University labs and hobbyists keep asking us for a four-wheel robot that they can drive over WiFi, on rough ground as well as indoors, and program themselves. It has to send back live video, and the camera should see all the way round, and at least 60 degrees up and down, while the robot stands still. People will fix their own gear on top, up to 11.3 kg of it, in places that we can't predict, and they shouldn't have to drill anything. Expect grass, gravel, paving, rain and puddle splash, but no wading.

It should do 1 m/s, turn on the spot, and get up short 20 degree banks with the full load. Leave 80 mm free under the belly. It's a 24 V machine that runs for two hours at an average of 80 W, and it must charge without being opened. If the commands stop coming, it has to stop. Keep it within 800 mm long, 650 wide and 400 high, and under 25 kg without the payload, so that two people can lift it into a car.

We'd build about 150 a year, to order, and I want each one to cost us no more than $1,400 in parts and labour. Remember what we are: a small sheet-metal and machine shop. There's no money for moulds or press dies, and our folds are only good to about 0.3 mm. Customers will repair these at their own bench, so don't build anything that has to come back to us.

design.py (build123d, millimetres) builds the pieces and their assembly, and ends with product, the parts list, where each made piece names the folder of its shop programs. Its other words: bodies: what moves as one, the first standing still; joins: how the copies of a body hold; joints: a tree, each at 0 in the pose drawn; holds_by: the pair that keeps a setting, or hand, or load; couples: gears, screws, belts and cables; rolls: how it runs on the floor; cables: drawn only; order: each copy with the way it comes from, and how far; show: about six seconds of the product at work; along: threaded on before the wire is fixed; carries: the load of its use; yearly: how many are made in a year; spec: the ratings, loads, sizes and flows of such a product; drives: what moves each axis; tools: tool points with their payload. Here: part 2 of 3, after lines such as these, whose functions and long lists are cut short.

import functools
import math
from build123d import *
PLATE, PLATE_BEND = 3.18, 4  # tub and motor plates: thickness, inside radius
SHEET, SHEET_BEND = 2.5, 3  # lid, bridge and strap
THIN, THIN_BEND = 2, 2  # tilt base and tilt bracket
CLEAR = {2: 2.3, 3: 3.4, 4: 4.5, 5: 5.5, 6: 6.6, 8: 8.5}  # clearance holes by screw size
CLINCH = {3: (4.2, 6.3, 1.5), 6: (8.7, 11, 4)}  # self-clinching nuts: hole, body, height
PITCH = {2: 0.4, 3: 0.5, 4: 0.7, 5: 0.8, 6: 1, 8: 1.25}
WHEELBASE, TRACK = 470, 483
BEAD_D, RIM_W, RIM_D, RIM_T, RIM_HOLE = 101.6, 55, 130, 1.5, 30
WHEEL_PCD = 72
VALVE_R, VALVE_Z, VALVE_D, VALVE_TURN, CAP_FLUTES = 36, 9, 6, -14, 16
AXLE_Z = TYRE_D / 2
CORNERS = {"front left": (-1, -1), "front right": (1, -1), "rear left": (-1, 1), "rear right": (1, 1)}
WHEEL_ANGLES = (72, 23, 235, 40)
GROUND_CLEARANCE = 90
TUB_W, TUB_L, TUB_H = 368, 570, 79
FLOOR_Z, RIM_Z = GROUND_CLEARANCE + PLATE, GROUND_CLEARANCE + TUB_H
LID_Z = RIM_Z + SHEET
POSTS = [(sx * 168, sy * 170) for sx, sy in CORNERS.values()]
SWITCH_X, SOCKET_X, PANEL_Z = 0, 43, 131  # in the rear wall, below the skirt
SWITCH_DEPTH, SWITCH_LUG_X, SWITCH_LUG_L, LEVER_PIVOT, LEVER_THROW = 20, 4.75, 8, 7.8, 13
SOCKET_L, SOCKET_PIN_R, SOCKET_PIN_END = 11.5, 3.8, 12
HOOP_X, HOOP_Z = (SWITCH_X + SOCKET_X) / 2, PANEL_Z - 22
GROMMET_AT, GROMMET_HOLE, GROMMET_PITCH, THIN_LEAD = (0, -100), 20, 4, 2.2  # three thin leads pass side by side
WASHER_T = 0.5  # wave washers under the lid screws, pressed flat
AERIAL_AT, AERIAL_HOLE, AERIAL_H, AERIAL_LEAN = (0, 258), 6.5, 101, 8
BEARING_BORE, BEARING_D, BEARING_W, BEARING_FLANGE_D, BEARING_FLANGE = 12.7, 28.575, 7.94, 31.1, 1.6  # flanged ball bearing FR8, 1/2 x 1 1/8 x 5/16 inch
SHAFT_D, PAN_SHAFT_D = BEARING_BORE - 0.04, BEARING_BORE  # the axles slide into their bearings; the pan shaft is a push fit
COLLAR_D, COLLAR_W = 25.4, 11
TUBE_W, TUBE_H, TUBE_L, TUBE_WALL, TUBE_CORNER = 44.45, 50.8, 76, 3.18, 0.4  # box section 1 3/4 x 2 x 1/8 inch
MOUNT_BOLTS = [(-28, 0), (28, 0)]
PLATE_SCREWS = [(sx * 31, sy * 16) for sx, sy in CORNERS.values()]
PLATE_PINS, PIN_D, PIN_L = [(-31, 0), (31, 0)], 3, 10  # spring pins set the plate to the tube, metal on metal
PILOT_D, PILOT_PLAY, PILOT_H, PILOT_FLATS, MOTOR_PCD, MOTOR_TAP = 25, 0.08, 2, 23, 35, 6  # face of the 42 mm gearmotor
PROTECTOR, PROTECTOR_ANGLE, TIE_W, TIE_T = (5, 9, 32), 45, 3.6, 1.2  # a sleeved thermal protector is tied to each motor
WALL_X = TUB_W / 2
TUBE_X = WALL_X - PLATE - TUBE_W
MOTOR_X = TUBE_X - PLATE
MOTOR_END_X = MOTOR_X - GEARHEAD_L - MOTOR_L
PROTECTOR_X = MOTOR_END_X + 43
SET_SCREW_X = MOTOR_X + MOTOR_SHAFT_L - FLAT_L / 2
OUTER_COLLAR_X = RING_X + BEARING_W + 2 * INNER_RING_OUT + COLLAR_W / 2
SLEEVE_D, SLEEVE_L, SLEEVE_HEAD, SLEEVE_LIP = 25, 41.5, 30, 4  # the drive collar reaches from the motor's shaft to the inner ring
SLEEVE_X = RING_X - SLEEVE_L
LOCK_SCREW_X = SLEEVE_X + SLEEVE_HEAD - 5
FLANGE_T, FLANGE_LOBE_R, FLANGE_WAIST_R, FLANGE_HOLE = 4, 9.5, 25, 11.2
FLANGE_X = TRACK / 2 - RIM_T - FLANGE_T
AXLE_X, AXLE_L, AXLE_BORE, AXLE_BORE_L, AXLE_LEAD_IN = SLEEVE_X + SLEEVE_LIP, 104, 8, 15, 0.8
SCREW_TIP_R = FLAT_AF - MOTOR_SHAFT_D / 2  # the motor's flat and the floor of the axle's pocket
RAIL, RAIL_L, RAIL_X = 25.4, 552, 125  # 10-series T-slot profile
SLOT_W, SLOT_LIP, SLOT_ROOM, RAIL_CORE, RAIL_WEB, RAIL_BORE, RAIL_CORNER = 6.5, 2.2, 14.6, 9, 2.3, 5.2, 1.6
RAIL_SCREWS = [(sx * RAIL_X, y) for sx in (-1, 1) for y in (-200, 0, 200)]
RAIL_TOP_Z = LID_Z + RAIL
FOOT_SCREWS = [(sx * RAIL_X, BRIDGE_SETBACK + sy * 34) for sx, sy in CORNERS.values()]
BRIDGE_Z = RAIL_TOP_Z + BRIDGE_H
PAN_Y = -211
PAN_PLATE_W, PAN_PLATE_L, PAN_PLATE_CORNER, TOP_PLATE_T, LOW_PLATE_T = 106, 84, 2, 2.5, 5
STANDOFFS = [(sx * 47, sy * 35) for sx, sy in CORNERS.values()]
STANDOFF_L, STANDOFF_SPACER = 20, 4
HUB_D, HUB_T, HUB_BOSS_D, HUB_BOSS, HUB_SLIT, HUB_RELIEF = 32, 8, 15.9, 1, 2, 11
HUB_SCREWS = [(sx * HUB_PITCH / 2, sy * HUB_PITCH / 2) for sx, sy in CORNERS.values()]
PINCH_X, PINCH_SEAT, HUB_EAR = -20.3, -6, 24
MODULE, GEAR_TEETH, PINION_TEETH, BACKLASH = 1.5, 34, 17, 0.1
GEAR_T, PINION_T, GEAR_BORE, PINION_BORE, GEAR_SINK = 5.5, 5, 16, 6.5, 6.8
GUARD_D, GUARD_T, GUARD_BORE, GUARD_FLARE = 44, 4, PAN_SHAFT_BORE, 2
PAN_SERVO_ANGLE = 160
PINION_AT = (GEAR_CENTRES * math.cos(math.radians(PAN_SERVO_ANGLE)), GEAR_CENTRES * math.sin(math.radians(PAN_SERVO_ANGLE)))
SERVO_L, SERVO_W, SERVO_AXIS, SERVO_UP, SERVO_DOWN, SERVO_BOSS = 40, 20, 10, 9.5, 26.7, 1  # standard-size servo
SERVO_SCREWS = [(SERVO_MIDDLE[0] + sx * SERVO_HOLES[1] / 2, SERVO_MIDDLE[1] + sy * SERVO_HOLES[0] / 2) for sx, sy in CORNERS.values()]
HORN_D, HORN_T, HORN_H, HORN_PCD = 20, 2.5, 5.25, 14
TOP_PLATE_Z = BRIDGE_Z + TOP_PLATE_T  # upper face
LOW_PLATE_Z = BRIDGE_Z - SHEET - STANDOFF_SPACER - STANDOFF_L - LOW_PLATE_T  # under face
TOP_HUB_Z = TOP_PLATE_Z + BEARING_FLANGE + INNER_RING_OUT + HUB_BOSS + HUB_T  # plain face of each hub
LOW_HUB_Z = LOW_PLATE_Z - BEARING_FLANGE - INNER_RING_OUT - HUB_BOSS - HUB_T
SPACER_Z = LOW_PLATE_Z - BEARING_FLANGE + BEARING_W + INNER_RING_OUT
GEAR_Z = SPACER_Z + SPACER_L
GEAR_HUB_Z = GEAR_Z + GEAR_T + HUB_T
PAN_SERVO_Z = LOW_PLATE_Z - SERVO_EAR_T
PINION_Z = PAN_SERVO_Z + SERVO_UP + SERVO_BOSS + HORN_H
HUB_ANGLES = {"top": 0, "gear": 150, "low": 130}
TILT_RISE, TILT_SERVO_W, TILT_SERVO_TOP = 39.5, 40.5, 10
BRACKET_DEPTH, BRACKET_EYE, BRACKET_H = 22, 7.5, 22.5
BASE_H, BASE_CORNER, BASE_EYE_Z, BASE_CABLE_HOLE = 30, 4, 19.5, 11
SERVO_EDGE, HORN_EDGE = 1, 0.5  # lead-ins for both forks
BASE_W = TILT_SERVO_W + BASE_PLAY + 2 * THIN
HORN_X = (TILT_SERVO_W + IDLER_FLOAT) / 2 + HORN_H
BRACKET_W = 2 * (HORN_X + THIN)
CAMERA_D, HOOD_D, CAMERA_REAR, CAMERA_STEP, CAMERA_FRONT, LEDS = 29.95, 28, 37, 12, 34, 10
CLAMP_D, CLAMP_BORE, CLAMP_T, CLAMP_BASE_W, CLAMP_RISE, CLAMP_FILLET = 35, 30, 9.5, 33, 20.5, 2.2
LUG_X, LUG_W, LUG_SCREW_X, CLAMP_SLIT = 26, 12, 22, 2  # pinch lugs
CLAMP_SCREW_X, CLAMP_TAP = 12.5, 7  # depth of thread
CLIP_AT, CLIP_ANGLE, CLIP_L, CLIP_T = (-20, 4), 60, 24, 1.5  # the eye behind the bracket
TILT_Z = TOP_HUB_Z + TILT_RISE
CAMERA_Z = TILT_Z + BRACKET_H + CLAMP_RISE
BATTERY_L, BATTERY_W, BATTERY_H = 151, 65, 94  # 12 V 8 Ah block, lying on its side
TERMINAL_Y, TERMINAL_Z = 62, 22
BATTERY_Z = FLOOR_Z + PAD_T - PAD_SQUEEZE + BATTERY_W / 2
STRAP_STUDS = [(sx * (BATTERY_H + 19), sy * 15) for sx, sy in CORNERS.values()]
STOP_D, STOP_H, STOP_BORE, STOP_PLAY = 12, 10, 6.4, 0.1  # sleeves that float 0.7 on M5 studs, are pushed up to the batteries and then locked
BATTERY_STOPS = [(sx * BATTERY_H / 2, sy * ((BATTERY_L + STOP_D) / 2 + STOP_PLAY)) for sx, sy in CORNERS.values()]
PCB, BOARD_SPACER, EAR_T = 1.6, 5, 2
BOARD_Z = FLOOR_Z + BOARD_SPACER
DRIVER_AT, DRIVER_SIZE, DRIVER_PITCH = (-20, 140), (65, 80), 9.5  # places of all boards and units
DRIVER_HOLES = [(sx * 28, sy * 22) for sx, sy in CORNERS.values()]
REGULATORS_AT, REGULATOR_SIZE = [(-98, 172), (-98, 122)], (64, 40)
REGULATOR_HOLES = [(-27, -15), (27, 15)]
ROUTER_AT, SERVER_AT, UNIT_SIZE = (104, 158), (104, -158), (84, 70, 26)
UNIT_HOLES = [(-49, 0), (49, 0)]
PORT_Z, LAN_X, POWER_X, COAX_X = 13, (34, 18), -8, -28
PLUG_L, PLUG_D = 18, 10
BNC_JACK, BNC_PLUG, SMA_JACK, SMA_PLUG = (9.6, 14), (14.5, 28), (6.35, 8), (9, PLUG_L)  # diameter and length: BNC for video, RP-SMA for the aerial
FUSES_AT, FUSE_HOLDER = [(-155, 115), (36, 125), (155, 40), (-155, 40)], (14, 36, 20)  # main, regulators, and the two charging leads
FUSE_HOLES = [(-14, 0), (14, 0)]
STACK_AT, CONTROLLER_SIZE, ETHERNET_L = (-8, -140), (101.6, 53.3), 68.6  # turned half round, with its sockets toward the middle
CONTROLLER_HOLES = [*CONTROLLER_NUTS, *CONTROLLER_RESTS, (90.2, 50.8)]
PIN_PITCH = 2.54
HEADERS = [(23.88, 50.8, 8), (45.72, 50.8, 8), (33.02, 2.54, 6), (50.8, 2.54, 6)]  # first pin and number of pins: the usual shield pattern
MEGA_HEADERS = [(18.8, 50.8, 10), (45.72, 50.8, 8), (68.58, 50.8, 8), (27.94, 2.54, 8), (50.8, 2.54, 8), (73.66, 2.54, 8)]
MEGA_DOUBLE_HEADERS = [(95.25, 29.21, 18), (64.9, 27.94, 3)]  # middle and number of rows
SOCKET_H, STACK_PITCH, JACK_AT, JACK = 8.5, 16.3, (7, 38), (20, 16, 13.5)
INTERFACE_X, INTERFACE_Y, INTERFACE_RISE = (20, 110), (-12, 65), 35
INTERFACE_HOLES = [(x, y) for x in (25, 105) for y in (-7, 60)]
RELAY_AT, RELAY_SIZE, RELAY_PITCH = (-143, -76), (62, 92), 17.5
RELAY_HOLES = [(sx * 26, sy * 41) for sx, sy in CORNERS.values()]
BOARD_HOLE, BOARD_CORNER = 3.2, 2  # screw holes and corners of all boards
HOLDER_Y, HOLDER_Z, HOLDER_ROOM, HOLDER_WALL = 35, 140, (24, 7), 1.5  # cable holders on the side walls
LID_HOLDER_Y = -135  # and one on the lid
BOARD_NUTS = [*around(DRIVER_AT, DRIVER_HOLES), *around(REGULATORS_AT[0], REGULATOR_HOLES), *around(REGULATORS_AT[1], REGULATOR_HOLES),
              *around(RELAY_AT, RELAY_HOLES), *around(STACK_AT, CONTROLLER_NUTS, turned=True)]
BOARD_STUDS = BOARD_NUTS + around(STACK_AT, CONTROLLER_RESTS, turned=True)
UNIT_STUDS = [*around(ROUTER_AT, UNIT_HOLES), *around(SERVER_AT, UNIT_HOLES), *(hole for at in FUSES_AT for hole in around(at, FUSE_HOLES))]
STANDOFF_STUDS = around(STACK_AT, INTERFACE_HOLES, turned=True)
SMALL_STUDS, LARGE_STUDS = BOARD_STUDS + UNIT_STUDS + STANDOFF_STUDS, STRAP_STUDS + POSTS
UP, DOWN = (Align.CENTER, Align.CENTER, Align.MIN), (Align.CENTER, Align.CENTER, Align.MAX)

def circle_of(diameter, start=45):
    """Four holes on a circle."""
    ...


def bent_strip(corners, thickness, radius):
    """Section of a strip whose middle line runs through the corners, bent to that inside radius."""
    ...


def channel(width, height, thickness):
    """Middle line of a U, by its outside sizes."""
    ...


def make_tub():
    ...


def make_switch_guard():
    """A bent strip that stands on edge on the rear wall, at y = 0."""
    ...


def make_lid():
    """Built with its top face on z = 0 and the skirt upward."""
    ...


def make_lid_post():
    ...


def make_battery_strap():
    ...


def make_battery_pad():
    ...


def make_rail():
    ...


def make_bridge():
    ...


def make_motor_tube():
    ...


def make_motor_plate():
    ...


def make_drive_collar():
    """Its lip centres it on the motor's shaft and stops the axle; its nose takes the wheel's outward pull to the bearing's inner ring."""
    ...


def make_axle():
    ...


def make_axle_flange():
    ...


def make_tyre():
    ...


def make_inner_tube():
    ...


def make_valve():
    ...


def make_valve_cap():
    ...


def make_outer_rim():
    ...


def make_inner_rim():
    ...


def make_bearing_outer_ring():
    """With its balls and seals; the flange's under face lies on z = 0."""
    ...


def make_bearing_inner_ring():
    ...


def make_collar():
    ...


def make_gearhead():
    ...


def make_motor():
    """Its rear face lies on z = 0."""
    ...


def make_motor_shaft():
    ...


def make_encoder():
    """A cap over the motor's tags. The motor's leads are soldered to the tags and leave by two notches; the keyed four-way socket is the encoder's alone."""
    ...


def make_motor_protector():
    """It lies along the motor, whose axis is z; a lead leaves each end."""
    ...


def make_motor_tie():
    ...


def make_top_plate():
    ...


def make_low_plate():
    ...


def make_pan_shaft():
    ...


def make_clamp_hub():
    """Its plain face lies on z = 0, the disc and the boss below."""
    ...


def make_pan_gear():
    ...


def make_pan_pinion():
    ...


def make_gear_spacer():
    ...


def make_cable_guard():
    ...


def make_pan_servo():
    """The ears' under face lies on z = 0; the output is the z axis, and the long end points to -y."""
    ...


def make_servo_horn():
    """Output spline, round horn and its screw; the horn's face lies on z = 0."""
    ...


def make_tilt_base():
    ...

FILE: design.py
def make_tilt_bracket():
    """Built with its top face on z = 0 and the legs upward."""
    with BuildPart() as bracket:
        with BuildSketch(Plane.XZ):
            add(bent_strip(channel(BRACKET_W, BRACKET_H, THIN), THIN, THIN_BEND))
        extrude(amount=BRACKET_DEPTH / 2, both=True)
        with Locations((0, 0, BRACKET_H)), GridLocations(BRACKET_W - THIN, 0, 2, 1):
            Cylinder(BRACKET_DEPTH / 2, THIN, rotation=(0, 90, 0))
        with BuildSketch(Plane.YZ):
            with Locations((0, BRACKET_H)):
                Circle(BRACKET_EYE / 2)
                with Locations(*circle_of(HORN_PCD, 0)):
                    Circle(CLEAR[2] / 2)
        extrude(amount=BRACKET_W, both=True, mode=Mode.SUBTRACT)
        with Locations((CLAMP_SCREW_X, 0), (-CLAMP_SCREW_X, 0), (-CLIP_AT[0], CLIP_AT[1])):
            Cylinder(CLEAR[3] / 2, THIN, align=UP, mode=Mode.SUBTRACT)
    return bracket.part


BASE_SCREWS = [(y, z - TILT_RISE + BASE_EYE_Z) for y, z in circle_of(HORN_PCD, 180)[:3]]  # from the tilt axis; the top hole stays empty


def make_tilt_servo():
    """Double-shaft servo; the output is the x axis."""
    with BuildPart() as case:
        with Locations((0, 0, TILT_SERVO_TOP)):
            Box(TILT_SERVO_W, SERVO_W, SERVO_L, align=DOWN)
        fillet(case.edges().filter_by(Axis.X), 1.5)
        chamfer(case.faces().filter_by(Axis.X).edges(), SERVO_EDGE)
        with BuildSketch(Plane.YZ.offset(-11), Plane.YZ.offset(14)):  # seams of lid and floor
            with Locations((0, TILT_SERVO_TOP - SERVO_L / 2)):
                Rectangle(SERVO_W + 1, SERVO_L + 1)
                RectangleRounded(SERVO_W - 0.5, SERVO_L - 0.5, 1.3, mode=Mode.SUBTRACT)
        extrude(amount=0.3, mode=Mode.SUBTRACT)
        for side in (-1, 1):
            face = Plane.YZ.offset(side * TILT_SERVO_W / 2)
            with BuildSketch(face):
                Circle(3.03)
            extrude(amount=-side * 4, mode=Mode.SUBTRACT)
            with BuildSketch(face):
                with Locations(*BASE_SCREWS):
                    Circle(2 / 2)
            extrude(amount=-side * 6, mode=Mode.SUBTRACT)
    return case.part


def clamp_outline():
    with BuildSketch() as outline:
        Circle(CLAMP_D / 2)
        Rectangle(CLAMP_BASE_W, CLAMP_RISE, align=(Align.CENTER, Align.MAX))
        Rectangle(LUG_X, LUG_W, align=(Align.MIN, Align.CENTER))
        fillet(outline.vertices().filter_by(lambda v: abs(v.X) < LUG_X - 1 and 1 < abs(v.Y) < CLAMP_RISE - 1), CLAMP_FILLET)
    return outline.sketch


def make_camera_clamp():
    """The camera's axis is z, and y points up."""
    with BuildPart() as clamp:
        with BuildSketch():
            add(clamp_outline())
            Circle(CLAMP_BORE / 2, mode=Mode.SUBTRACT)
            Rectangle(LUG_X, CLAMP_SLIT, align=(Align.MIN, Align.CENTER), mode=Mode.SUBTRACT)
        extrude(amount=CLAMP_T / 2, both=True)
        with Locations(Location((LUG_SCREW_X, 0, 0), (-90, 0, 0))):
            Cylinder(CLEAR[3] / 2, LUG_W, align=UP, mode=Mode.SUBTRACT)
            Cylinder(3 / 2, LUG_W, align=DOWN, mode=Mode.SUBTRACT)  # M3 beyond the slit
        with Locations(*[Location((side * CLAMP_SCREW_X, -CLAMP_RISE, 0), (-90, 0, 0)) for side in (-1, 1)]):
            Cylinder(3 / 2, CLAMP_TAP, align=UP, mode=Mode.SUBTRACT)
            Cylinder((3 - PITCH[3]) / 2, CLAMP_TAP + 1, align=UP, mode=Mode.SUBTRACT)
    return clamp.part


def make_camera():
    """It looks along +z."""
    with BuildPart() as camera:
        with Locations((0, 0, CAMERA_STEP)):
            Cylinder(CAMERA_D / 2, CAMERA_REAR + CAMERA_STEP, align=DOWN)
        fillet(camera.edges().sort_by(Axis.Z)[0], 2.5)
        chamfer(camera.edges().sort_by(Axis.Z)[-1], 0.8)
        Cylinder(HOOD_D / 2, CAMERA_FRONT, align=UP)
        with Locations((0, 0, CAMERA_FRONT)):
            CounterSinkHole(HOOD_D / 2 - 2.4, HOOD_D / 2 - 0.8, 4, counter_sink_angle=90)
        with Locations((0, 0, CAMERA_FRONT - 4)):
            Cylinder(6, 2.5, align=UP)  # lens barrel
        with Locations((0, 0, CAMERA_FRONT - 1.5)):
            Hole(3.8, 1)
    return camera.part


def make_camera_leds():
    with BuildPart() as leds:
        with PolarLocations(9, LEDS):
            Cylinder(1.5, 2.8, align=UP)
        fillet(leds.edges().group_by(Axis.Z)[-1], 1.2)
    return leds.part


def make_cable_clip():
    """A nylon tab with an eye under its end; its screw is the z axis."""
    with BuildPart() as clip:
        with BuildSketch():
            SlotCenterPoint((CLIP_L / 2, 0), (0, 0), 6)
            Circle(CLEAR[3] / 2 - 0.1, mode=Mode.SUBTRACT)
        extrude(amount=-CLIP_T)
        with Locations(Location((CLIP_L - 2, 0, -4), (0, 90, 0))):
            Cylinder(3, 4)
            Cylinder(2, 4, mode=Mode.SUBTRACT)
            Box(4, 1.6, 4, align=(Align.MIN, Align.CENTER, Align.CENTER), mode=Mode.SUBTRACT)  # the lead snaps in from below
    return clip.part


# ================================================================ electrics
def make_battery():
    """It lies on its side, with the terminals toward +x."""
    with BuildPart() as battery:
        Box(BATTERY_H, BATTERY_L, BATTERY_W)
        fillet(battery.edges().filter_by(Axis.X), 2)
        with BuildSketch(Plane.YZ.offset(BATTERY_H / 2 - 12)):  # seam of its lid
            Rectangle(BATTERY_L + 1, BATTERY_W + 1)
            RectangleRounded(BATTERY_L - 1, BATTERY_W - 1, 1.5, mode=Mode.SUBTRACT)
        extrude(amount=0.6, mode=Mode.SUBTRACT)
        with Locations(*[(BATTERY_H / 2 + 4.5, TERMINAL_Y, side * TERMINAL_Z) for side in (-1, 1)]):
            Box(9, 6.35, 0.8)  # 6.35 mm blade terminals
    return battery.part


def make_blade_receptacle():
    """Insulated flag receptacle; its lead leaves toward +y."""
    with BuildPart() as receptacle:
        with Locations((6, 0, 0)):
            Box(11, 9, 4.5)
        with Locations(Location((8, 3, 0), (90, 0, 0))):
            Cylinder(2.8, 12)
        with Locations((4.5, 0, 0)):
            Box(9, 6.35, 0.76, mode=Mode.SUBTRACT)
    return receptacle.part


def bare_board(size, holes, centre=(0, 0)):
    with BuildPart() as board:
        with BuildSketch():
            with Locations(centre):
                RectangleRounded(*size, BOARD_CORNER)
            if holes:
                with Locations(*holes):
                    Circle(BOARD_HOLE / 2, mode=Mode.SUBTRACT)
        extrude(amount=PCB)
    return board.part


def make_interface_board():
    (x0, x1), (y0, y1) = INTERFACE_X, INTERFACE_Y
    return bare_board((x1 - x0, y1 - y0), INTERFACE_HOLES, ((x0 + x1) / 2, (y0 + y1) / 2))


def make_relay_board():
    return bare_board(RELAY_SIZE, RELAY_HOLES)


def header_strips(width, headers=HEADERS):
    """Outlines of single-row headers."""
    with BuildSketch() as strips:
        for x, y, pins in headers:
            with Locations((x + (pins - 1) * PIN_PITCH / 2, y)):
                Rectangle((pins - 1) * PIN_PITCH + width, width)
    return strips.sketch


def make_controller():
    length, width = CONTROLLER_SIZE
    with BuildPart() as controller:
        add(bare_board((length, width + 2), CONTROLLER_HOLES, (length / 2, width / 2)))
        with BuildSketch(Plane.XY.offset(PCB)):
            add(header_strips(PIN_PITCH, MEGA_HEADERS))
            add(header_strips(0.7), mode=Mode.SUBTRACT)
            for x, y, rows in MEGA_DOUBLE_HEADERS:
                with Locations((x, y)):
                    Rectangle(2 * PIN_PITCH, rows * PIN_PITCH)
        extrude(amount=SOCKET_H)
        for x, y, size in ((2, 38, (16, 12, 11)), (4.5, 7.8, (14, 9, 11)), (52, 27, (14, 14, 1.2))):  # USB socket, supply socket, processor
            with Locations((x, y, PCB)):
                Box(*size, align=UP)
    return controller.part


def make_ethernet_board():
    with BuildPart() as board:
        add(bare_board((ETHERNET_L, CONTROLLER_SIZE[1] + 2), [], (ETHERNET_L / 2, CONTROLLER_SIZE[1] / 2)))
        with BuildSketch(Plane.XY.offset(PCB)):
            add(header_strips(PIN_PITCH))
            add(header_strips(0.9), mode=Mode.SUBTRACT)
        extrude(amount=SOCKET_H)
        with BuildSketch():
            add(header_strips(PIN_PITCH))
        extrude(amount=PCB + SOCKET_H - STACK_PITCH)
        with BuildSketch():
            add(header_strips(0.7))  # pins, down in the controller's sockets
        extrude(amount=PCB + 2 - STACK_PITCH)
        with Locations((42, 28, PCB)):
            Box(12, 12, 1.4, align=UP)
        with Locations((*JACK_AT, PCB)):
            Box(*JACK, align=UP)
        with Locations((JACK_AT[0] - JACK[0] / 2, JACK_AT[1], PCB + JACK[2] / 2)):
            Box(24, 11.7, 8, mode=Mode.SUBTRACT)  # RJ45 socket
    return board.part


def make_driver_board():
    with BuildPart() as board:
        add(bare_board(DRIVER_SIZE, DRIVER_HOLES))
        with Locations((0, DRIVER_SIZE[1] / 2 - 6, PCB)):
            Box(6 * DRIVER_PITCH, 12, 13, align=UP)  # terminals: M1A, M1B, B-, B+, M2A, M2B
        with Locations((0, 4 - DRIVER_SIZE[1] / 2, PCB)):
            Box(20, 8, 10, align=UP)  # terminals: 0 V, 5 V, S1, S2
        with Locations((0, 8, PCB)), GridLocations(0, 13, 1, 2):
            Cylinder(5.5, 18, align=UP)
        with Locations((0, -18, PCB)):
            Box(8, 16, 4, align=UP)  # mode switches
    return board.part


def make_driver_heat_sink():
    with BuildPart() as sink:
        with GridLocations(31, 0, 2, 1):
            Box(14, 52, 3, align=UP)
            with GridLocations(4.2, 0, 4, 1):
                Box(1.4, 52, 18, align=UP)
    return sink.part


def make_regulator():
    with BuildPart() as regulator:
        add(bare_board(REGULATOR_SIZE, REGULATOR_HOLES))
        with Locations((0, 0, PCB)):
            with GridLocations(REGULATOR_SIZE[0] - 9, 0, 2, 1):
                Box(8, 10, 10, align=UP)  # input and output terminals
            with GridLocations(32, 0, 2, 1):
                Cylinder(5, 12, align=UP)
            with Locations((0, -8)):
                Cylinder(7, 9, align=UP)  # choke
            with Locations((0, 11)), GridLocations(3, 0, 5, 1):
                Box(1.2, 12, 12, align=UP)
    return regulator.part


def cased_unit(lan_ports, side, jack):
    """A flanged case with its sockets in the face toward side."""
    length, width, height = UNIT_SIZE
    with BuildPart() as unit:
        Box(length, width, height, align=UP)
        fillet(unit.edges().filter_by(Axis.Y).group_by(Axis.Z)[-1], 3)
        with BuildSketch():
            RectangleRounded(2 * UNIT_HOLES[1][0] + 10, 20, 3)
            with Locations(*UNIT_HOLES):
                Circle(CLEAR[3] / 2, mode=Mode.SUBTRACT)
        extrude(amount=EAR_T)
        with Locations((0, 0, height)), GridLocations(6, 0, 9, 1):
            Box(2, 40, 2, mode=Mode.SUBTRACT)  # vents
        with BuildSketch(Plane.XZ.offset(-side * width / 2)):
            with Locations(*[(x, PORT_Z) for x in LAN_X[:lan_ports]]):
                Rectangle(11.7, 8)
            with Locations((POWER_X, PORT_Z)):
                Circle(5.5 / 2)
        extrude(amount=side * 12, mode=Mode.SUBTRACT)
        with BuildSketch(Plane.XZ.offset(-side * width / 2)):
            with Locations((COAX_X, PORT_Z)):
                Circle(jack[0] / 2)
        extrude(amount=-side * jack[1])
    return unit.part


def make_router():
    return cased_unit(2, -1, SMA_JACK)


def make_video_server():
    return cased_unit(1, 1, BNC_JACK)


def make_patch_plug():
    """RJ45 plug with its boot; the socket's mouth lies on z = 0."""
    with BuildPart() as plug:
        with Locations((0, 0, -12)):
            Box(11.74, 8, 22, align=UP)
        Cylinder(3.4, PLUG_L, align=UP)
    return plug.part


def make_supply_plug():
    with BuildPart() as plug:
        Cylinder(PLUG_D / 2, PLUG_L, align=UP)
        chamfer(plug.edges().sort_by(Axis.Z)[-1], 1)
        Cylinder(5.54 / 2, 10, align=DOWN)
    return plug.part


def coaxial_plug(size, jack, grip=0):
    """Coupling ring and crimp sleeve; the foot of its jack lies on z = 0."""
    with BuildPart() as plug:
        with Locations((0, 0, 3)):
            Cylinder(size[0] / 2, jack[1], align=UP)
            Cylinder(size[0] / 4, size[1] - 3, align=UP)
        Cylinder((jack[0] - grip) / 2, jack[1], align=UP, mode=Mode.SUBTRACT)
    return plug.part


def make_video_plug():
    return coaxial_plug(BNC_PLUG, BNC_JACK, grip=0.04)


def make_aerial_plug():
    return coaxial_plug(SMA_PLUG, SMA_JACK)


def make_fuse_holder():
    width, length, height = FUSE_HOLDER
    with BuildPart() as holder:
        Box(width, length, height, align=UP)
        fillet(holder.edges().filter_by(Axis.Z), 2)
        with BuildSketch():
            SlotCenterToCenter(2 * FUSE_HOLES[1][0], 9)
            with Locations(*FUSE_HOLES):
                Circle(CLEAR[3] / 2, mode=Mode.SUBTRACT)
        extrude(amount=EAR_T)
        with Locations((0, 0, height)):
            Box(0.66, 14.5, 6.5, align=DOWN, mode=Mode.SUBTRACT)
    return holder.part


def make_fuse():
    with BuildPart() as fuse:
        Box(5, 19, 12, align=UP)
        Box(0.7, 14.5, 6.5, align=DOWN)
    return fuse.part


def make_switch():
    """The case seats behind the wall on z = 0; the lever swings along x."""
    with BuildPart() as switch:
        Box(29, 17.5, SWITCH_DEPTH, align=DOWN)
        Cylinder(12 / 2, 12, align=UP)
        chamfer(switch.edges().group_by(Axis.Z)[-1], 0.8)
        with Locations((0, 0, LEVER_PIVOT)):
            Sphere(4.35, mode=Mode.SUBTRACT)
            Cylinder(4.35, 5, align=UP, mode=Mode.SUBTRACT)
        with Locations((0, 0, -SWITCH_DEPTH)), GridLocations(2 * SWITCH_LUG_X, 0, 2, 1):
            Box(0.8, 6.3, SWITCH_LUG_L, align=DOWN)
    return switch.part


def make_switch_lever():
    with BuildPart() as lever:
        Sphere(4.3)
        Cone(2, 3, 21, align=UP)
        fillet(lever.edges().sort_by(Axis.Z)[-1], 2)
    return lever.part


def make_charge_socket():
    with BuildPart() as socket:
        Cylinder(16 / 2, SOCKET_L, align=UP)
        Cylinder(19 / 2, 2.5, align=DOWN)
        Cylinder(16 / 2, 7.5, align=DOWN)
        with Locations((0, 0, SOCKET_L)):
            Hole(13.2 / 2, 10)
        with Locations((0, 0, -SOCKET_PIN_END)), PolarLocations(SOCKET_PIN_R, 3, 90):
            Cylinder(0.75, 21, align=UP)
    return socket.part


def make_socket_cap():
    """It is stretched over the socket's thread, whose end lies on z = 0, and keeps water and metal off the live pins."""
    with BuildPart() as cap:
        with Locations((0, 0, 2)):
            Cylinder(19 / 2, 7, align=DOWN)
        fillet(cap.edges().sort_by(Axis.Z)[-1], 1)
        Cylinder(15.9 / 2, 5, align=DOWN, mode=Mode.SUBTRACT)
    return cap.part


def make_grommet():
    """Slit from its rim to take leads that have their plugs on; the lid's hole presses it shut, as drawn."""
    with BuildPart() as grommet:
        with Locations((0, 0, 1), (0, 0, -SHEET - 1)):
            Cylinder(GROMMET_HOLE / 2 + 2.5, 2)
        fillet(grommet.edges(), 0.8)
        Cylinder(GROMMET_HOLE / 2, SHEET, align=DOWN)
        with GridLocations(GROMMET_PITCH, 0, 3, 1):
            Hole(THIN_LEAD / 2)
    return grommet.part


def make_cable_holder():
    """Its adhesive back lies on z = 0; the leads run through along y."""
    width, height = HOLDER_ROOM
    with BuildPart() as holder:
        with BuildSketch():
            RectangleRounded(width + 6, 19, 2)
        extrude(amount=HOLDER_WALL)
        Box(width + 2 * HOLDER_WALL, 8, height + 2 * HOLDER_WALL, align=UP)
        fillet(holder.edges().filter_by(Axis.Y).group_by(Axis.Z)[-1], HOLDER_WALL)
        with Locations((0, 0, HOLDER_WALL)):
            Box(width, 8, height, align=UP, mode=Mode.SUBTRACT)
            with Locations((width / 2, 0)):
                Box(2 * HOLDER_WALL, 8, 1, align=UP, mode=Mode.SUBTRACT)  # leads snap in from above
    return holder.part


def make_aerial_socket():
    """RP-SMA bulkhead socket; it seats under the lid on z = 0."""
    with BuildPart() as socket:
        with BuildSketch():
            RegularPolygon(8 / 2, 6, major_radius=False)
        extrude(amount=-2.5)
        Cylinder(6.35 / 2, 10, align=UP)
        Cylinder(2, 8, align=DOWN)
    return socket.part


def make_aerial():
    with BuildPart() as aerial:
        Cylinder(5, 14, align=UP)
        Cylinder(6.35 / 2, 6.5, align=UP, mode=Mode.SUBTRACT)
        with Locations((0, 0, 16)):
            Sphere(4.9)  # knuckle
            with Locations(Rot(Y=-AERIAL_LEAN)):
                Cone(4.6, 3.4, AERIAL_H - 20, align=UP)
        fillet(aerial.edges().sort_by(Axis.Z)[-1], 2.5)
    return aerial.part


# ================================================================ fasteners; a screw bears on z = 0 and points down
def add_shank_to(head, size, length, key=0, cross=False):
    """The screw of that head, with a hexagon socket or a cross recess."""
    top = head.bounding_box().max.Z
    with BuildPart() as screw:
        Cylinder(size / 2, length, align=DOWN)
        chamfer(screw.edges().sort_by(Axis.Z)[0], min(0.12 * size, 0.6))
        add(head)
        if key or cross:
            with BuildSketch(Plane.XY.offset(top)):
                if key:
                    RegularPolygon(key / 2, 6, major_radius=False)
                else:
                    Rectangle(size, size / 4)
                    Rectangle(size / 4, size)
            extrude(amount=-0.4 * size, mode=Mode.SUBTRACT)
    return screw.part


def domed_head(diameter, height, rim, flat):
    with BuildPart() as head:
        with BuildSketch(Plane.XZ):
            with BuildLine():
                Polyline((flat / 2, height), (0, height), (0, 0), (diameter / 2, 0), (diameter / 2, rim))
                RadiusArc((diameter / 2, rim), (flat / 2, height), -0.55 * diameter)
            make_face()
        revolve(axis=Axis.Z)
    return head.part


def hexagon(flats, height):
    """A hexagon with turned corners."""
    with BuildPart() as prism:
        Cylinder(0.58 * flats, height, align=UP)
        chamfer(prism.edges().filter_by(GeomType.CIRCLE), 0.06 * flats)
        with BuildSketch():
            RegularPolygon(flats / 2, 6, major_radius=False)
        extrude(amount=height, mode=Mode.INTERSECT)
    return prism.part


@functools.cache
def make_button_screw(size, length):
    diameter, height, key = {3: (5.7, 1.65, 2), 4: (7.6, 2.2, 2.5), 5: (9.5, 2.75, 3), 6: (10.5, 3.3, 4)}[size]  # ISO 7380
    return add_shank_to(domed_head(diameter, height, 0.15 * height, 1.25 * key), size, length, key=key)


@functools.cache
def make_pan_screw(size, length):
    diameter, height = {2: (4, 1.6), 3: (5.6, 2.4)}[size]  # ISO 7045
    return add_shank_to(domed_head(diameter, height, 0.45 * height, 0.57 * diameter), size, length, cross=True)


@functools.cache
def make_cap_screw(length):
    with BuildPart() as head:  # ISO 4762, M3
        Cylinder(5.5 / 2, 3, align=UP)
        chamfer(head.edges().sort_by(Axis.Z)[-1], 0.3)
    return add_shank_to(head.part, 3, length, key=2.5)


def make_gear_screw():
    with BuildPart() as head:  # ISO 10642, M3
        Cone(3 / 2, 6.72 / 2, 1.86, align=DOWN)
    return add_shank_to(head.part, 3, 10, key=2)


def make_wheel_bolt():
    return add_shank_to(hexagon(13, 5.3), 8, 20)  # ISO 4017


def make_set_screw(length):
    with BuildPart() as screw:  # ISO 4026, M6
        Cylinder(6 / 2, length, align=DOWN)
        chamfer(screw.edges().sort_by(Axis.Z)[0], 0.6)
        with BuildSketch():
            RegularPolygon(3 / 2, 6, major_radius=False)
        extrude(amount=-2.3, mode=Mode.SUBTRACT)
    return screw.part


@functools.cache
def make_nut(size, flats, height, insert=0):
    """A hexagon nut, or with insert the collar of a locknut on top; a long one is a standoff."""
    with BuildPart() as nut:
        add(hexagon(flats, height))
        if insert:
            with Locations((0, 0, height)):
                Cone(0.47 * flats, 0.4 * flats, insert, align=UP)
        Hole(size / 2)
    return nut.part


@functools.cache
def make_clinch_nut(size):
    shank, body, height = CLINCH[size]
    with BuildPart() as nut:
        Cylinder(body / 2, height, align=UP)
        Cylinder(shank / 2, 0.9, align=DOWN)
        Hole(size / 2)
    return nut.part


@functools.cache
def make_stud(size, length):
    with BuildPart() as stud:
        Cylinder(size / 2, length, align=UP)
        chamfer(stud.edges().sort_by(Axis.Z)[-1], 0.12 * size)
    return stud.part


@functools.cache
def make_spacer(bore, diameter, length):
    with BuildPart() as spacer:
        Cylinder(diameter / 2, length, align=UP)
        Hole(bore / 2)
    return spacer.part


def make_spring_pin():
    with BuildPart() as pin:  # ISO 8752, as fitted
        Cylinder(PIN_D / 2, PIN_L, align=DOWN)
        chamfer(pin.edges().filter_by(GeomType.CIRCLE), 0.3)
        Hole(PIN_D / 2 - 0.6)
        Box(0.36, PIN_D, PIN_L, align=(Align.CENTER, Align.MAX, Align.MAX), mode=Mode.SUBTRACT)
    return pin.part


def make_slot_nut():
    """It bears on the slot's lips at z = 0, and the slot runs along y."""
    with BuildPart() as nut:
        with BuildSketch(Plane.XZ):
            Polygon((-5.5, 0), (-5.5, -2.8), (-4.1, -4.2), (4.1, -4.2), (5.5, -2.8), (5.5, 0), align=None)
        extrude(amount=19 / 2, both=True)
        Hole(6 / 2)
    return nut.part


# ================================================================ places
def facing(at, way, across=None):
    """A place whose z axis points that way."""
    return Plane(at, x_dir=across, z_dir=way).location


FLIP = Rot(Y=180)
DRIVES = [facing((0, sy * WHEELBASE / 2, AXLE_Z), (sx, 0, 0), (0, -sy, 0)) for sx, sy in CORNERS.values()]  # z runs outward, x toward the batteries
WHEELS = [drive * Pos(Z=TRACK / 2) * Rot(Z=angle) for drive, angle in zip(DRIVES, WHEEL_ANGLES)]
PROTECTORS = [drive * Pos(Z=PROTECTOR_X) * Rot(Z=-sx * sy * PROTECTOR_ANGLE) for drive, (sx, sy) in zip(DRIVES, CORNERS.values())]
PAN, TILT = Pos(Y=PAN_Y), Pos(0, PAN_Y, TILT_Z)
HUBS = [PAN * Pos(Z=TOP_HUB_Z) * Rot(Z=HUB_ANGLES["top"]), PAN * Pos(Z=GEAR_HUB_Z) * Rot(Z=HUB_ANGLES["gear"]), PAN * Pos(Z=LOW_HUB_Z) * Rot(Z=HUB_ANGLES["low"]) * Rot(X=180)]
GEAR_TURN = HUB_ANGLES["gear"]
PINION_TURN = PAN_SERVO_ANGLE + 180 + 180 / PINION_TEETH + (PAN_SERVO_ANGLE - GEAR_TURN) * GEAR_TEETH / PINION_TEETH  # teeth fall into gaps
PINION = PAN * Pos(*PINION_AT, PINION_Z) * Rot(Z=PINION_TURN)
BEARINGS = [*(drive * Pos(Z=WALL_X - PLATE) * FLIP for drive in DRIVES), PAN * Pos(Z=TOP_PLATE_Z), PAN * Pos(Z=LOW_PLATE_Z) * FLIP]
HORNS = [TILT * facing((side * HORN_X, 0, 0), (side, 0, 0), (0, 0, 1)) for side in (-1, 1)]
CAMERA = facing((0, PAN_Y, CAMERA_Z), (0, -1, 0), (1, 0, 0))
WEB_Z = BRACKET_H - THIN  # under face of the tilt bracket's web, from the tilt axis
STACK = Pos(*STACK_AT) * Rot(Z=180)
SWITCH, SOCKET = (facing((x, TUB_L / 2 - PLATE, PANEL_Z), (0, 1, 0), (-1, 0, 0)) for x in (SWITCH_X, SOCKET_X))
BATTERIES = [Pos(-BATTERY_H / 2, 0, BATTERY_Z) * FLIP, Pos(BATTERY_H / 2, 0, BATTERY_Z)]


def port(unit, x):
    """A socket of the router, which faces forward, or of the video server, which faces back."""
    way = -1 if unit == ROUTER_AT else 1
    return facing((unit[0] + x, unit[1] + way * UNIT_SIZE[1] / 2, FLOOR_Z + PORT_Z), (0, way, 0), (1, 0, 0))


LAN_PORTS = [STACK * facing((JACK_AT[0] - JACK[0] / 2, JACK_AT[1], BOARD_Z + STACK_PITCH + PCB + JACK[2] / 2), (-1, 0, 0), (0, 1, 0)),
             port(SERVER_AT, LAN_X[0]), port(ROUTER_AT, LAN_X[0]), port(ROUTER_AT, LAN_X[1])]

if __name__ == "__main__":
    tyre, inner_tube, outer_rim, inner_rim, valve, valve_cap = make_tyre(), make_inner_tube(), make_outer_rim(), make_inner_rim(), make_valve(), make_valve_cap()
    axle, flange, collar, wheel_bolt = make_axle(), make_axle_flange(), make_collar(), make_wheel_bolt()
    gearhead, motor, motor_shaft, encoder = make_gearhead(), make_motor(), make_motor_shaft(), make_encoder()
    motor_plate, motor_tube, outer_ring, inner_ring = make_motor_plate(), make_motor_tube(), make_bearing_outer_ring(), make_bearing_inner_ring()
    long_set_screw, short_set_screw, gear_screw = make_set_screw(10), make_set_screw(6), make_gear_screw()
    post, rail, slot_nut, hub, horn = make_lid_post(), make_rail(), make_slot_nut(), make_clamp_hub(), make_servo_horn()
    battery, receptacle, regulator, fuse_holder, fuse = make_battery(), make_blade_receptacle(), make_regulator(), make_fuse_holder(), make_fuse()
    drive_collar, spring_pin, protector, tie = make_drive_collar(), make_spring_pin(), make_motor_protector(), make_motor_tie()
    patch_plug, supply_plug, cable_holder = make_patch_plug(), make_supply_plug(), make_cable_holder()
    locknut_m3, locknut_m5 = make_nut(3, 5.5, 2.4, 1.6), make_nut(5, 8, 4.7, 1.5)

    assembly = Compound(children=[
        Pos(Z=GROUND_CLEARANCE) * make_tub(),  # Tub-1
        Pos(HOOP_X, TUB_L / 2, HOOP_Z) * make_switch_guard(),  # Switch guard-1
        *[Pos(x, y, GROUND_CLEARANCE) * make_stud(3, 16) for x, y in BOARD_STUDS],  # Long stud
        *[Pos(x, y, GROUND_CLEARANCE) * make_stud(3, 10) for x, y in UNIT_STUDS + STANDOFF_STUDS],  # Short stud
        *[Pos(x, y, GROUND_CLEARANCE) * make_stud(5, 15) for x, y in LARGE_STUDS],  # Large stud
        *[Pos(x, y, GROUND_CLEARANCE) * make_stud(5, 20) for x, y in BATTERY_STOPS],  # Stop stud

        *[drive * Pos(Z=MOTOR_X) * gearhead for drive in DRIVES],  # Gearhead
        *[drive * Pos(Z=MOTOR_END_X) * motor for drive in DRIVES],  # Motor
        *[drive * Pos(Z=MOTOR_X) * motor_shaft for drive in DRIVES],  # Motor shaft
        *[drive * Pos(Z=MOTOR_END_X) * Rot(Z=turn) * encoder for drive, turn in zip(DRIVES, (180, 0))],  # Encoder
        *[place * protector for place in PROTECTORS],  # Motor protector
        *[place * tie for place in PROTECTORS],  # Motor tie
        *[drive * Pos(Z=MOTOR_X) * motor_plate for drive in DRIVES],  # Motor plate
        *[drive * Pos(x, y, MOTOR_X + PLATE) * make_button_screw(4, 8) for drive in DRIVES for x, y in circle_of(MOTOR_PCD)],  # Motor screw, thread lock
        *[drive * Pos(x, y, MOTOR_X) * FLIP * spring_pin for drive in DRIVES for x, y in PLATE_PINS],  # Plate pin
        *[drive * Pos(x, y, MOTOR_X) * FLIP * make_cap_screw(10) for drive in DRIVES for x, y in PLATE_SCREWS],  # Plate screw, thread lock
        *[drive * Pos(x, y, TUBE_X + TUBE_WALL) * make_clinch_nut(3) for drive in DRIVES for x, y in PLATE_SCREWS],  # Plate clinch nut
        *[drive * Pos(Z=TUBE_X) * motor_tube for drive in DRIVES],  # Motor tube
        *[drive * Pos(x, y, WALL_X) * make_button_screw(6, 12) for drive in DRIVES for x, y in MOUNT_BOLTS],  # Mount bolt, thread lock
        *[drive * Pos(x, y, TUBE_X + TUBE_W - TUBE_WALL) * FLIP * make_clinch_nut(6) for drive in DRIVES for x, y in MOUNT_BOLTS],  # Mount clinch nut
        *[place * outer_ring for place in BEARINGS],  # Bearing outer ring
        *[place * inner_ring for place in BEARINGS],  # Bearing inner ring

        *[drive * Pos(Z=AXLE_X) * axle for drive in DRIVES],  # Axle
        *[wheel * Pos(Z=FLANGE_X - TRACK / 2) * flange for wheel in WHEELS],  # Axle flange

        *[drive * Pos(Z=SLEEVE_X) * drive_collar for drive in DRIVES],  # Drive collar
        *[drive * Pos(Z=OUTER_COLLAR_X) * Rot(Z=180) * collar for drive in DRIVES],  # Bearing collar
        *[drive * facing((SCREW_TIP_R + 10, 0, SET_SCREW_X), (1, 0, 0)) * long_set_screw for drive in DRIVES],  # Drive set screw, thread lock
        *[drive * facing((SCREW_TIP_R + 10, 0, LOCK_SCREW_X), (1, 0, 0)) * long_set_screw for drive in DRIVES],  # Axle lock screw, thread lock
        *[drive * facing((-SHAFT_D / 2 - 6, 0, OUTER_COLLAR_X), (-1, 0, 0)) * short_set_screw for drive in DRIVES],  # Collar set screw, thread lock
        *[wheel * tyre for wheel in WHEELS],  # Tyre
        *[wheel * Rot(Z=VALVE_TURN) * inner_tube for wheel in WHEELS],  # Inner tube
        *[wheel * Rot(Z=VALVE_TURN) * valve for wheel in WHEELS],  # Valve
        *[wheel * Rot(Z=VALVE_TURN) * Pos(VALVE_R, 0, VALVE_Z + 7) * valve_cap for wheel in WHEELS],  # Valve cap
        *[wheel * outer_rim for wheel in WHEELS],  # Outer rim
        *[wheel * FLIP * inner_rim for wheel in WHEELS],  # Inner rim
        *[wheel * Pos(x, y, -RIM_T - FLANGE_T) * FLIP * wheel_bolt for wheel in WHEELS for x, y in circle_of(WHEEL_PCD)],  # Wheel bolt
        *[wheel * Pos(x, y, RIM_T) * make_nut(8, 13, 6.8) for wheel in WHEELS for x, y in circle_of(WHEEL_PCD)],  # Wheel nut, thread lock

        Pos(Z=FLOOR_Z) * make_battery_pad(),  # Battery pad-1
        *[place * battery for place in BATTERIES],  # Battery
        *[place * Pos(BATTERY_H / 2, TERMINAL_Y, side * TERMINAL_Z) * receptacle for place in BATTERIES for side in (-1, 1)],  # Blade receptacle
        Pos(Z=FLOOR_Z) * make_battery_strap(),  # Battery strap-1
        *[Pos(x, y, FLOOR_Z + SHEET) * locknut_m5 for x, y in STRAP_STUDS],  # Strap locknut
        *[Pos(x, y, FLOOR_Z) * make_spacer(STOP_BORE, STOP_D, STOP_H) for x, y in BATTERY_STOPS],  # Battery stop
        *[Pos(x, y, FLOOR_Z + STOP_H) * locknut_m5 for x, y in BATTERY_STOPS],  # Stop locknut
        SWITCH * make_switch(),  # Main switch-1
        SWITCH * Pos(Z=LEVER_PIVOT) * Rot(Y=-LEVER_THROW) * make_switch_lever(),  # Switch lever-1
        SWITCH * Pos(Z=PLATE) * make_nut(12, 14, 2.5),  # Switch nut-1
        SOCKET * make_charge_socket(),  # Charge socket-1
        SOCKET * Pos(Z=PLATE) * make_nut(16, 19, 3),  # Socket nut-1
        SOCKET * Pos(Z=SOCKET_L) * make_socket_cap(),  # Socket cap-1
        *[Pos(x, y, FLOOR_Z) * fuse_holder for x, y in FUSES_AT],  # Fuse holder
        Pos(*FUSES_AT[0], FLOOR_Z + FUSE_HOLDER[2]) * fuse,  # Main fuse-1
        *[Pos(x, y, FLOOR_Z + FUSE_HOLDER[2]) * fuse for x, y in FUSES_AT[1:]],  # Small fuse
        *[Pos(x, y, FLOOR_Z) * make_spacer(3.2, 6, BOARD_SPACER) for x, y in BOARD_STUDS],  # Floor spacer
        Pos(*DRIVER_AT, BOARD_Z) * make_driver_board(),  # Motor driver-1
        Pos(*DRIVER_AT, BOARD_Z + PCB) * make_driver_heat_sink(),  # Driver heat sink-1
        Pos(*REGULATORS_AT[0], BOARD_Z) * regulator,  # Video regulator-1
        Pos(*REGULATORS_AT[1], BOARD_Z) * regulator,  # Logic regulator-1
        Pos(*RELAY_AT, BOARD_Z) * make_relay_board(),  # Relay board-1
        STACK * Pos(Z=BOARD_Z) * make_controller(),  # Controller-1
        STACK * Pos(Z=BOARD_Z + STACK_PITCH) * make_ethernet_board(),  # Ethernet board-1
        STACK * Pos(Z=FLOOR_Z + INTERFACE_RISE) * make_interface_board(),  # Interface board-1
        *[Pos(x, y, FLOOR_Z) * make_nut(3, 5.5, INTERFACE_RISE) for x, y in STANDOFF_STUDS],  # Board standoff
        *[Pos(x, y, FLOOR_Z + INTERFACE_RISE + PCB) * make_pan_screw(3, 8) for x, y in STANDOFF_STUDS],  # Board screw, thread lock
        *[Pos(x, y, BOARD_Z + PCB) * locknut_m3 for x, y in BOARD_NUTS],  # Board locknut
        Pos(*ROUTER_AT, FLOOR_Z) * make_router(),  # Router-1
        Pos(*SERVER_AT, FLOOR_Z) * make_video_server(),  # Video server-1
        *[Pos(x, y, FLOOR_Z + EAR_T) * locknut_m3 for x, y in UNIT_STUDS],  # Unit locknut
        *[place * patch_plug for place in LAN_PORTS],  # Patch plug
        *[port(unit, POWER_X) * supply_plug for unit in (ROUTER_AT, SERVER_AT)],  # Supply plug
        port(ROUTER_AT, COAX_X) * make_aerial_plug(),  # Aerial plug-1
        port(SERVER_AT, COAX_X) * make_video_plug(),  # Video plug-1
        *[facing((sx * (WALL_X - PLATE), sy * HOLDER_Y, HOLDER_Z), (-sx, 0, 0), (0, 0, 1)) * cable_holder for sx, sy in CORNERS.values()],  # Cable holder

        *[Pos(x, y, FLOOR_Z) * post for x, y in POSTS],  # Lid post
        Pos(Z=LID_Z) * FLIP * make_lid(),  # Lid-1
        *[Pos(x, y, LID_Z) * make_spacer(5.3, 10, WASHER_T) for x, y in POSTS],  # Lid washer
        *[Pos(x, y, LID_Z + WASHER_T) * make_button_screw(5, 12) for x, y in POSTS],  # Lid screw
        Pos(*GROMMET_AT, LID_Z) * make_grommet(),  # Grommet-1
        Pos(GROMMET_AT[0], LID_HOLDER_Y, LID_Z) * cable_holder,  # Lid cable holder-1
        Pos(*AERIAL_AT, RIM_Z) * make_aerial_socket(),  # Aerial socket-1
        Pos(*AERIAL_AT, LID_Z) * make_nut(6.35, 8, 2),  # Aerial nut-1
        Pos(*AERIAL_AT, LID_Z + 2) * make_aerial(),  # Aerial-1
        *[Pos(side * RAIL_X, 0, LID_Z + RAIL / 2) * Rot(X=90) * rail for side in (-1, 1)],  # Rail
        *[Pos(x, y, LID_Z + SLOT_LIP) * FLIP * slot_nut for x, y in RAIL_SCREWS],  # Slot nut
        *[PAN * Pos(x, y, RAIL_TOP_Z - SLOT_LIP) * slot_nut for x, y in FOOT_SCREWS],  # Slot nut
        *[Pos(x, y, RIM_Z) * FLIP * make_button_screw(6, 10) for x, y in RAIL_SCREWS],  # Rail screw, thread lock
        *[PAN * Pos(x, y, RAIL_TOP_Z + SHEET) * make_button_screw(6, 10) for x, y in FOOT_SCREWS],  # Rail screw, thread lock
        PAN * Pos(Z=RAIL_TOP_Z) * make_bridge(),  # Bridge-1

        PAN * Pos(Z=BRIDGE_Z) * make_top_plate(),  # Pan top plate-1
        PAN * Pos(Z=LOW_PLATE_Z) * make_low_plate(),  # Pan lower plate-1
        *[PAN * Pos(x, y, LOW_PLATE_Z + LOW_PLATE_T) * make_nut(4, 7, STANDOFF_L) for x, y in STANDOFFS],  # Pan standoff
        *[PAN * Pos(x, y, LOW_PLATE_Z + LOW_PLATE_T + STANDOFF_L) * make_spacer(4.3, 8, STANDOFF_SPACER) for x, y in STANDOFFS],  # Standoff spacer
        *[PAN * Pos(x, y, TOP_PLATE_Z) * make_button_screw(4, 16) for x, y in STANDOFFS],  # Top plate screw, thread lock
        *[PAN * Pos(x, y, LOW_PLATE_Z) * FLIP * make_button_screw(4, 12) for x, y in STANDOFFS],  # Lower plate screw, thread lock
        PAN * Pos(*PINION_AT, PAN_SERVO_Z) * make_pan_servo(),  # Pan servo-1
        *[PAN * Pos(x, y, LOW_PLATE_Z + LOW_PLATE_T) * make_cap_screw(12) for x, y in SERVO_SCREWS],  # Servo screw
        *[PAN * Pos(x, y, PAN_SERVO_Z) * FLIP * locknut_m3 for x, y in SERVO_SCREWS],  # Servo locknut
        PINION * horn,  # Pan servo horn-1
        PINION * make_pan_pinion(),  # Pan pinion-1
        *[PINION * Pos(x, y, PINION_T) * make_pan_screw(2, 8) for x, y in circle_of(HORN_PCD, 0)],  # Pinion screw, thread lock
        PAN * Pos(Z=LOW_HUB_Z + 0.2) * make_pan_shaft(),  # Pan shaft-1
        *[place * hub for place in HUBS],  # Clamp hub
        *[place * facing((PINCH_X, PINCH_SEAT, -HUB_T / 2), (0, -1, 0)) * make_cap_screw(12) for place in HUBS],  # Pinch screw
        PAN * Pos(Z=SPACER_Z) * make_gear_spacer(),  # Gear spacer-1
        PAN * Pos(Z=GEAR_Z) * Rot(Z=GEAR_TURN) * make_pan_gear(),  # Pan gear-1
        *[HUBS[1] * Pos(x, y, -HUB_T - GEAR_T) * FLIP * gear_screw for x, y in HUB_SCREWS],  # Gear screw, thread lock
        HUBS[2] * make_cable_guard(),  # Cable guard-1
        *[HUBS[2] * Pos(x, y, GUARD_T) * make_pan_screw(3, 10) for x, y in HUB_SCREWS[::3]],  # Guard screw, thread lock

        PAN * Pos(Z=TOP_HUB_Z) * make_tilt_base(),  # Tilt base-1
        *[HUBS[0] * Pos(x, y, THIN) * make_pan_screw(3, 8) for x, y in HUB_SCREWS],  # Base screw, thread lock
        TILT * make_tilt_servo(),  # Tilt servo-1
        *[TILT * facing((side * BASE_W / 2, y, z), (side, 0, 0)) * make_pan_screw(2, 6) for side in (-1, 1) for y, z in BASE_SCREWS],  # Tilt servo screw
        *[place * horn for place in HORNS],  # Tilt servo horn
        TILT * Pos(Z=BRACKET_H) * FLIP * make_tilt_bracket(),  # Tilt bracket-1
        *[place * Pos(x, y, THIN) * make_pan_screw(2, 6) for place in HORNS for x, y in circle_of(HORN_PCD, 0)],  # Horn screw, thread lock
        CAMERA * make_camera_clamp(),  # Camera clamp-1
        *[TILT * Pos(side * CLAMP_SCREW_X, 0, WEB_Z) * FLIP * make_pan_screw(3, 8) for side in (-1, 1)],  # Clamp screw, thread lock
        CAMERA * facing((LUG_SCREW_X, LUG_W / 2, 0), (0, 1, 0)) * make_cap_screw(12),  # Camera pinch screw-1
        CAMERA * make_camera(),  # Camera-1
        CAMERA * Pos(Z=CAMERA_FRONT - 4) * make_camera_leds(),  # Camera LEDs-1
        TILT * Pos(*CLIP_AT, WEB_Z) * Rot(Z=CLIP_ANGLE) * make_cable_clip(),  # Cable clip-1
        TILT * Pos(*CLIP_AT, BRACKET_H) * make_pan_screw(3, 8),  # Clip screw-1
        TILT * Pos(*CLIP_AT, WEB_Z - CLIP_T) * FLIP * Rot(Z=30) * locknut_m3,  # Clip locknut-1
    ])


# ================================================================ the product
def made(folder, material, finish, **more):
    return {"folder": folder, "material": material, "finish": finish, **more}


def bought(name, material, finish, grams, *threads, **more):
    return {"bought": name, "material": material, "finish": finish, "grams": grams, **({"threads": list(threads)} if threads else {}), **more}


def standard(name, finish="zinc steel"):
    return {"bought": name, "finish": finish}


def thread(size, start, end, male=False, pitch=None):
    return {"male": male, "d": size, "pitch": pitch or PITCH[size], "from": list(start), "to": list(end)}


def copies(name, count, group=0):
    """The names of so many copies; group 1 gives the next lot, and so on."""
    return [f"{name}-{group * count + k + 1}" for k in range(count)]


FOLDED, CUT, BLACK_ACETAL = "aluminium 5052-H32", "aluminium 6061-T6", "acetal (POM)"
GEARMOTOR = "planetary gear motor 42 mm, 24 V, 78 rpm, 84:1, 1.9 N m, 2.1 A, with suppression capacitors, encoder option"
WHEEL = "pneumatic wheel 3.00-4, 254 x 82, bolted two-part rim, 136 kg"
BEARING = "sealed flanged ball bearing FR8-2RS, 12.7 x 28.575 x 7.94, extended inner ring"
PAN_SERVO = "hobby servo standard size, two-turn winch type with potentiometer, 5 V, 1 N m"
TILT_SERVO = "hobby servo standard size, double shaft, digital with potentiometer, 180 deg, 5 V, 1.5 N m"
BULLET_CAMERA = "colour bullet camera with ten infrared LEDs, 12 V 2 W, thin lead with a three-way JST PH plug"
MOTOR_DRIVER = "motor driver, two channels of 25 A, 6 to 30 V, regenerative, with command time-out and adjustable current limit"
MAIN_SWITCH = "toggle switch M12, on-off, SPST, 30 A 24 V DC"
HORN_THREADS = [thread(2, (x, y, 0), (x, y, -HORN_T)) for x, y in circle_of(HORN_PCD, 0)]

PIECES = {
    "Tub": made("tub", FOLDED, "brushed aluminium"),
    "Switch guard": made("switch_guard", FOLDED, "brushed aluminium"),
    "Lid": made("lid", FOLDED, "brushed aluminium"),
    "Lid post": made("lid_post", CUT, "aluminium"),
    "Battery strap": made("battery_strap", FOLDED, "aluminium"),
    "Battery pad": made("battery_pad", "foam", "black foam"),
    "Motor tube": made("motor_tube", CUT, "aluminium"),
    "Motor plate": made("motor_plate", FOLDED, "aluminium"),
    "Axle": made("axle", "structural steel S355", "blackened steel"),  # black-passivated zinc plate
    "Drive collar": made("drive_collar", "free-cutting steel 11SMnPb30", "zinc steel",
                         threads=[thread(6, (SLEEVE_D / 2, 0, x - SLEEVE_X), (BEARING_BORE / 2, 0, x - SLEEVE_X)) for x in (SET_SCREW_X, LOCK_SCREW_X)]),
    "Axle flange": made("axle_flange", "mild steel S235", "blackened steel"),  # plated with its axle
    "Rail": made("rail", "aluminium 6063-T6", "aluminium"),
    "Bridge": made("bridge", FOLDED, "brushed aluminium"),
    "Pan top plate": made("pan_top_plate", BLACK_ACETAL, "black plastic"),
    "Pan lower plate": made("pan_lower_plate", BLACK_ACETAL, "black plastic"),
    "Pan shaft": made("pan_shaft", CUT, "aluminium"),
    "Clamp hub": made("clamp_hub", CUT, "aluminium"),
    "Gear spacer": made("gear_spacer", CUT, "aluminium"),
    "Pan gear": made("pan_gear", BLACK_ACETAL, "black plastic"),
    "Pan pinion": made("pan_pinion", "brass C360", "brass"),
    "Cable guard": made("cable_guard", BLACK_ACETAL, "black plastic"),
    "Tilt base": made("tilt_base", FOLDED, "aluminium"),
    "Tilt bracket": made("tilt_bracket", FOLDED, "black paint"),
    "Camera clamp": made("camera_clamp", CUT, "aluminium"),
    "Interface board": made("interface_board", "FR4", "green plastic"),
    "Relay board": made("relay_board", "FR4", "green plastic"),

    "Gearhead": bought(GEARMOTOR, "steel and zinc", "steel", 250, *(thread(4, (x, y, 0), (x, y, -MOTOR_TAP)) for x, y in circle_of(MOTOR_PCD))),
    "Motor": bought(GEARMOTOR, "zinc steel", "zinc steel", 290),
    "Motor shaft": bought(GEARMOTOR, "steel C45", "steel", 13),
    "Encoder": bought(GEARMOTOR, "ABS", "black plastic", 15),
    "Motor protector": bought("bimetal thermal motor protector, sleeved, self-resetting, 24 V DC 15 A, opens at 85 C or after 4 s at 13 A", "steel in polyolefin", "black plastic", 4),
    "Motor tie": bought("cable tie 3.6 x 200, heat-stabilised nylon, 180 N", "PA6", "black plastic", 1, flexible=True),
    "Tyre": bought(WHEEL, "rubber NR", "#1b1b1d rubber", 600),
    "Inner tube": bought(WHEEL, "butyl rubber", "black rubber", 110),
    "Valve": bought(WHEEL, "brass", "brass", 6),
    "Valve cap": bought(WHEEL, "PP", "black plastic", 0.5),
    "Outer rim": bought(WHEEL, "steel DC01", "black paint", 235),
    "Inner rim": bought(WHEEL, "steel DC01", "black paint", 230),
    "Bearing outer ring": bought(BEARING, "bearing steel", "steel", 15),
    "Bearing inner ring": bought(BEARING, "bearing steel", "steel", 6),
    "Bearing collar": bought("shaft collar 12.7 x 25.4 x 11, M6", "mild steel", "zinc steel", 30, thread(6, (COLLAR_D / 2, 0, 0), (BEARING_BORE / 2, 0, 0))),
    "Pan servo": bought(PAN_SERVO, "PA6-GF30", "black plastic", 50),
    "Pan servo horn": bought(PAN_SERVO, "brass", "brass", 7, *HORN_THREADS),
    "Tilt servo": bought(TILT_SERVO, "PA6-GF30", "black plastic", 56,
                         *(thread(2, (side * TILT_SERVO_W / 2, y, z), (side * (TILT_SERVO_W / 2 - 6), y, z)) for side in (-1, 1) for y, z in BASE_SCREWS)),
    "Tilt servo horn": bought(TILT_SERVO, "aluminium", "black paint", 3, *HORN_THREADS),  # the right one is an idler disc, drawn like the horn
    "Camera": bought(BULLET_CAMERA, "aluminium", "black paint", 70),
    "Camera LEDs": bought(BULLET_CAMERA, "epoxy", "#34303a plastic", 1),

    "Battery": bought("sealed lead-acid battery 12 V 8 Ah, 151 x 65 x 94", "lead-acid in ABS", "#26282b plastic", 2250),
    "Blade receptacle": bought("insulated flag receptacle 6.35 mm", "brass in nylon", "red plastic", 1.5),
    "Main switch": bought(MAIN_SWITCH, "bakelite and brass", "#8a2a1c plastic", 22, thread(12, (0, 0, 0.5), (0, 0, 12), male=True, pitch=1)),
    "Switch lever": bought(MAIN_SWITCH, "brass", "chrome", 5),
    "Switch nut": bought("panel nut M12 x 1", "brass", "nickel", 1.2, thread(12, (0, 0, 0), (0, 0, 2.5), pitch=1)),
    "Charge socket": bought("GX aviation connector, 16 mm panel socket, 3 pins, 125 V, 7 A", "zinc alloy", "nickel", 12, thread(16, (0, 0, 0), (0, 0, SOCKET_L), male=True, pitch=1)),
    "Socket nut": bought("panel nut M16 x 1", "brass", "nickel", 2.5, thread(16, (0, 0, 0), (0, 0, 3), pitch=1)),
    "Socket cap": bought("push-on rubber dust cap for a 16 mm panel socket", "rubber EPDM", "black rubber", 1.2),
    "Fuse holder": bought("blade fuse holder, surface mount, 32 V 30 A", "PA6", "black plastic", 14),
    "Main fuse": bought("blade fuse 32 V 30 A", "PA6 and zinc", "green plastic", 1.5),
    "Small fuse": bought("blade fuse 32 V 5 A", "PA6 and zinc", "orange plastic", 1.5),
    "Motor driver": bought(MOTOR_DRIVER, "FR4", "#1d2a22 plastic", 55),
    "Driver heat sink": bought(MOTOR_DRIVER, "aluminium", "aluminium", 41),
    "Video regulator": bought("step-down regulator module, 24 V to 12 V 3 A", "FR4", "blue plastic", 35),
    "Logic regulator": bought("step-down regulator module, 24 V to 5 V 5 A", "FR4", "blue plastic", 35),
    "Controller": bought("8-bit microcontroller board, Mega format, 5 V 1 W", "FR4", "#12707a plastic", 37),
    "Ethernet board": bought("Ethernet shield with stacking headers, 5 V 1 W", "FR4", "#1c4f9c plastic", 28),
    "Router": bought("WiFi router with aerial socket, flanged case, 12 V 4 W", "ABS", "white plastic", 110,
                     thread(6.35, (COAX_X, -UNIT_SIZE[1] / 2, PORT_Z), (COAX_X, -UNIT_SIZE[1] / 2 - SMA_JACK[1], PORT_Z), male=True, pitch=0.706)),
    "Video server": bought("one-channel video server with BNC input, flanged case, 12 V 4 W", "aluminium", "dark grey paint", 150),
    "Patch plug": bought("RJ45 plug of a patch lead", "PC", "blue plastic", 2),
    "Supply plug": bought("DC barrel plug 5.5 x 2.1", "brass in PVC", "black plastic", 3),
    "Aerial plug": bought("RP-SMA plug of the aerial pigtail", "brass", "brass", 4, thread(6.35, (0, 0, 3), (0, 0, SMA_JACK[1]), pitch=0.706)),
    "Video plug": bought("BNC plug of the video lead, 75 ohm", "brass", "nickel", 10),
    "Aerial socket": bought("RP-SMA bulkhead socket", "brass", "nickel", 3, thread(6.35, (0, 0, 0), (0, 0, 10), male=True, pitch=0.706)),
    "Aerial nut": bought("panel nut 1/4-36", "brass", "nickel", 0.4, thread(6.35, (0, 0, 0), (0, 0, 2), pitch=0.706)),
    "Aerial": bought("WiFi whip antenna 2.4 GHz, RP-SMA", "TPE", "white plastic", 9, thread(6.35, (0, 0, 0), (0, 0, 6.5), pitch=0.706)),
    "Grommet": bought("slit sealing grommet for a 20 mm hole, grips three leads of 2 to 2.5 mm, 2.5 mm panel", "rubber EPDM", "black rubber", 3),
    "Cable holder": bought("self-adhesive nylon snap-in cable holder, 24 x 7 opening", "PA6", "natural white nylon", 1.5),
    "Lid cable holder": bought("self-adhesive nylon snap-in cable holder, 24 x 7 opening, black", "PA6", "black plastic", 1.5),
    "Cable clip": bought("nylon snap-in cable clip, screw mount M3", "PA6", "black plastic", 0.3),

    # Pinch screws, and the lid posts on their studs, get thread lock too; the lid's screws and those in the tilt servo's plastic case get none.
    "Long stud": standard("STUD M3x16"),
    "Short stud": standard("STUD M3x10"),
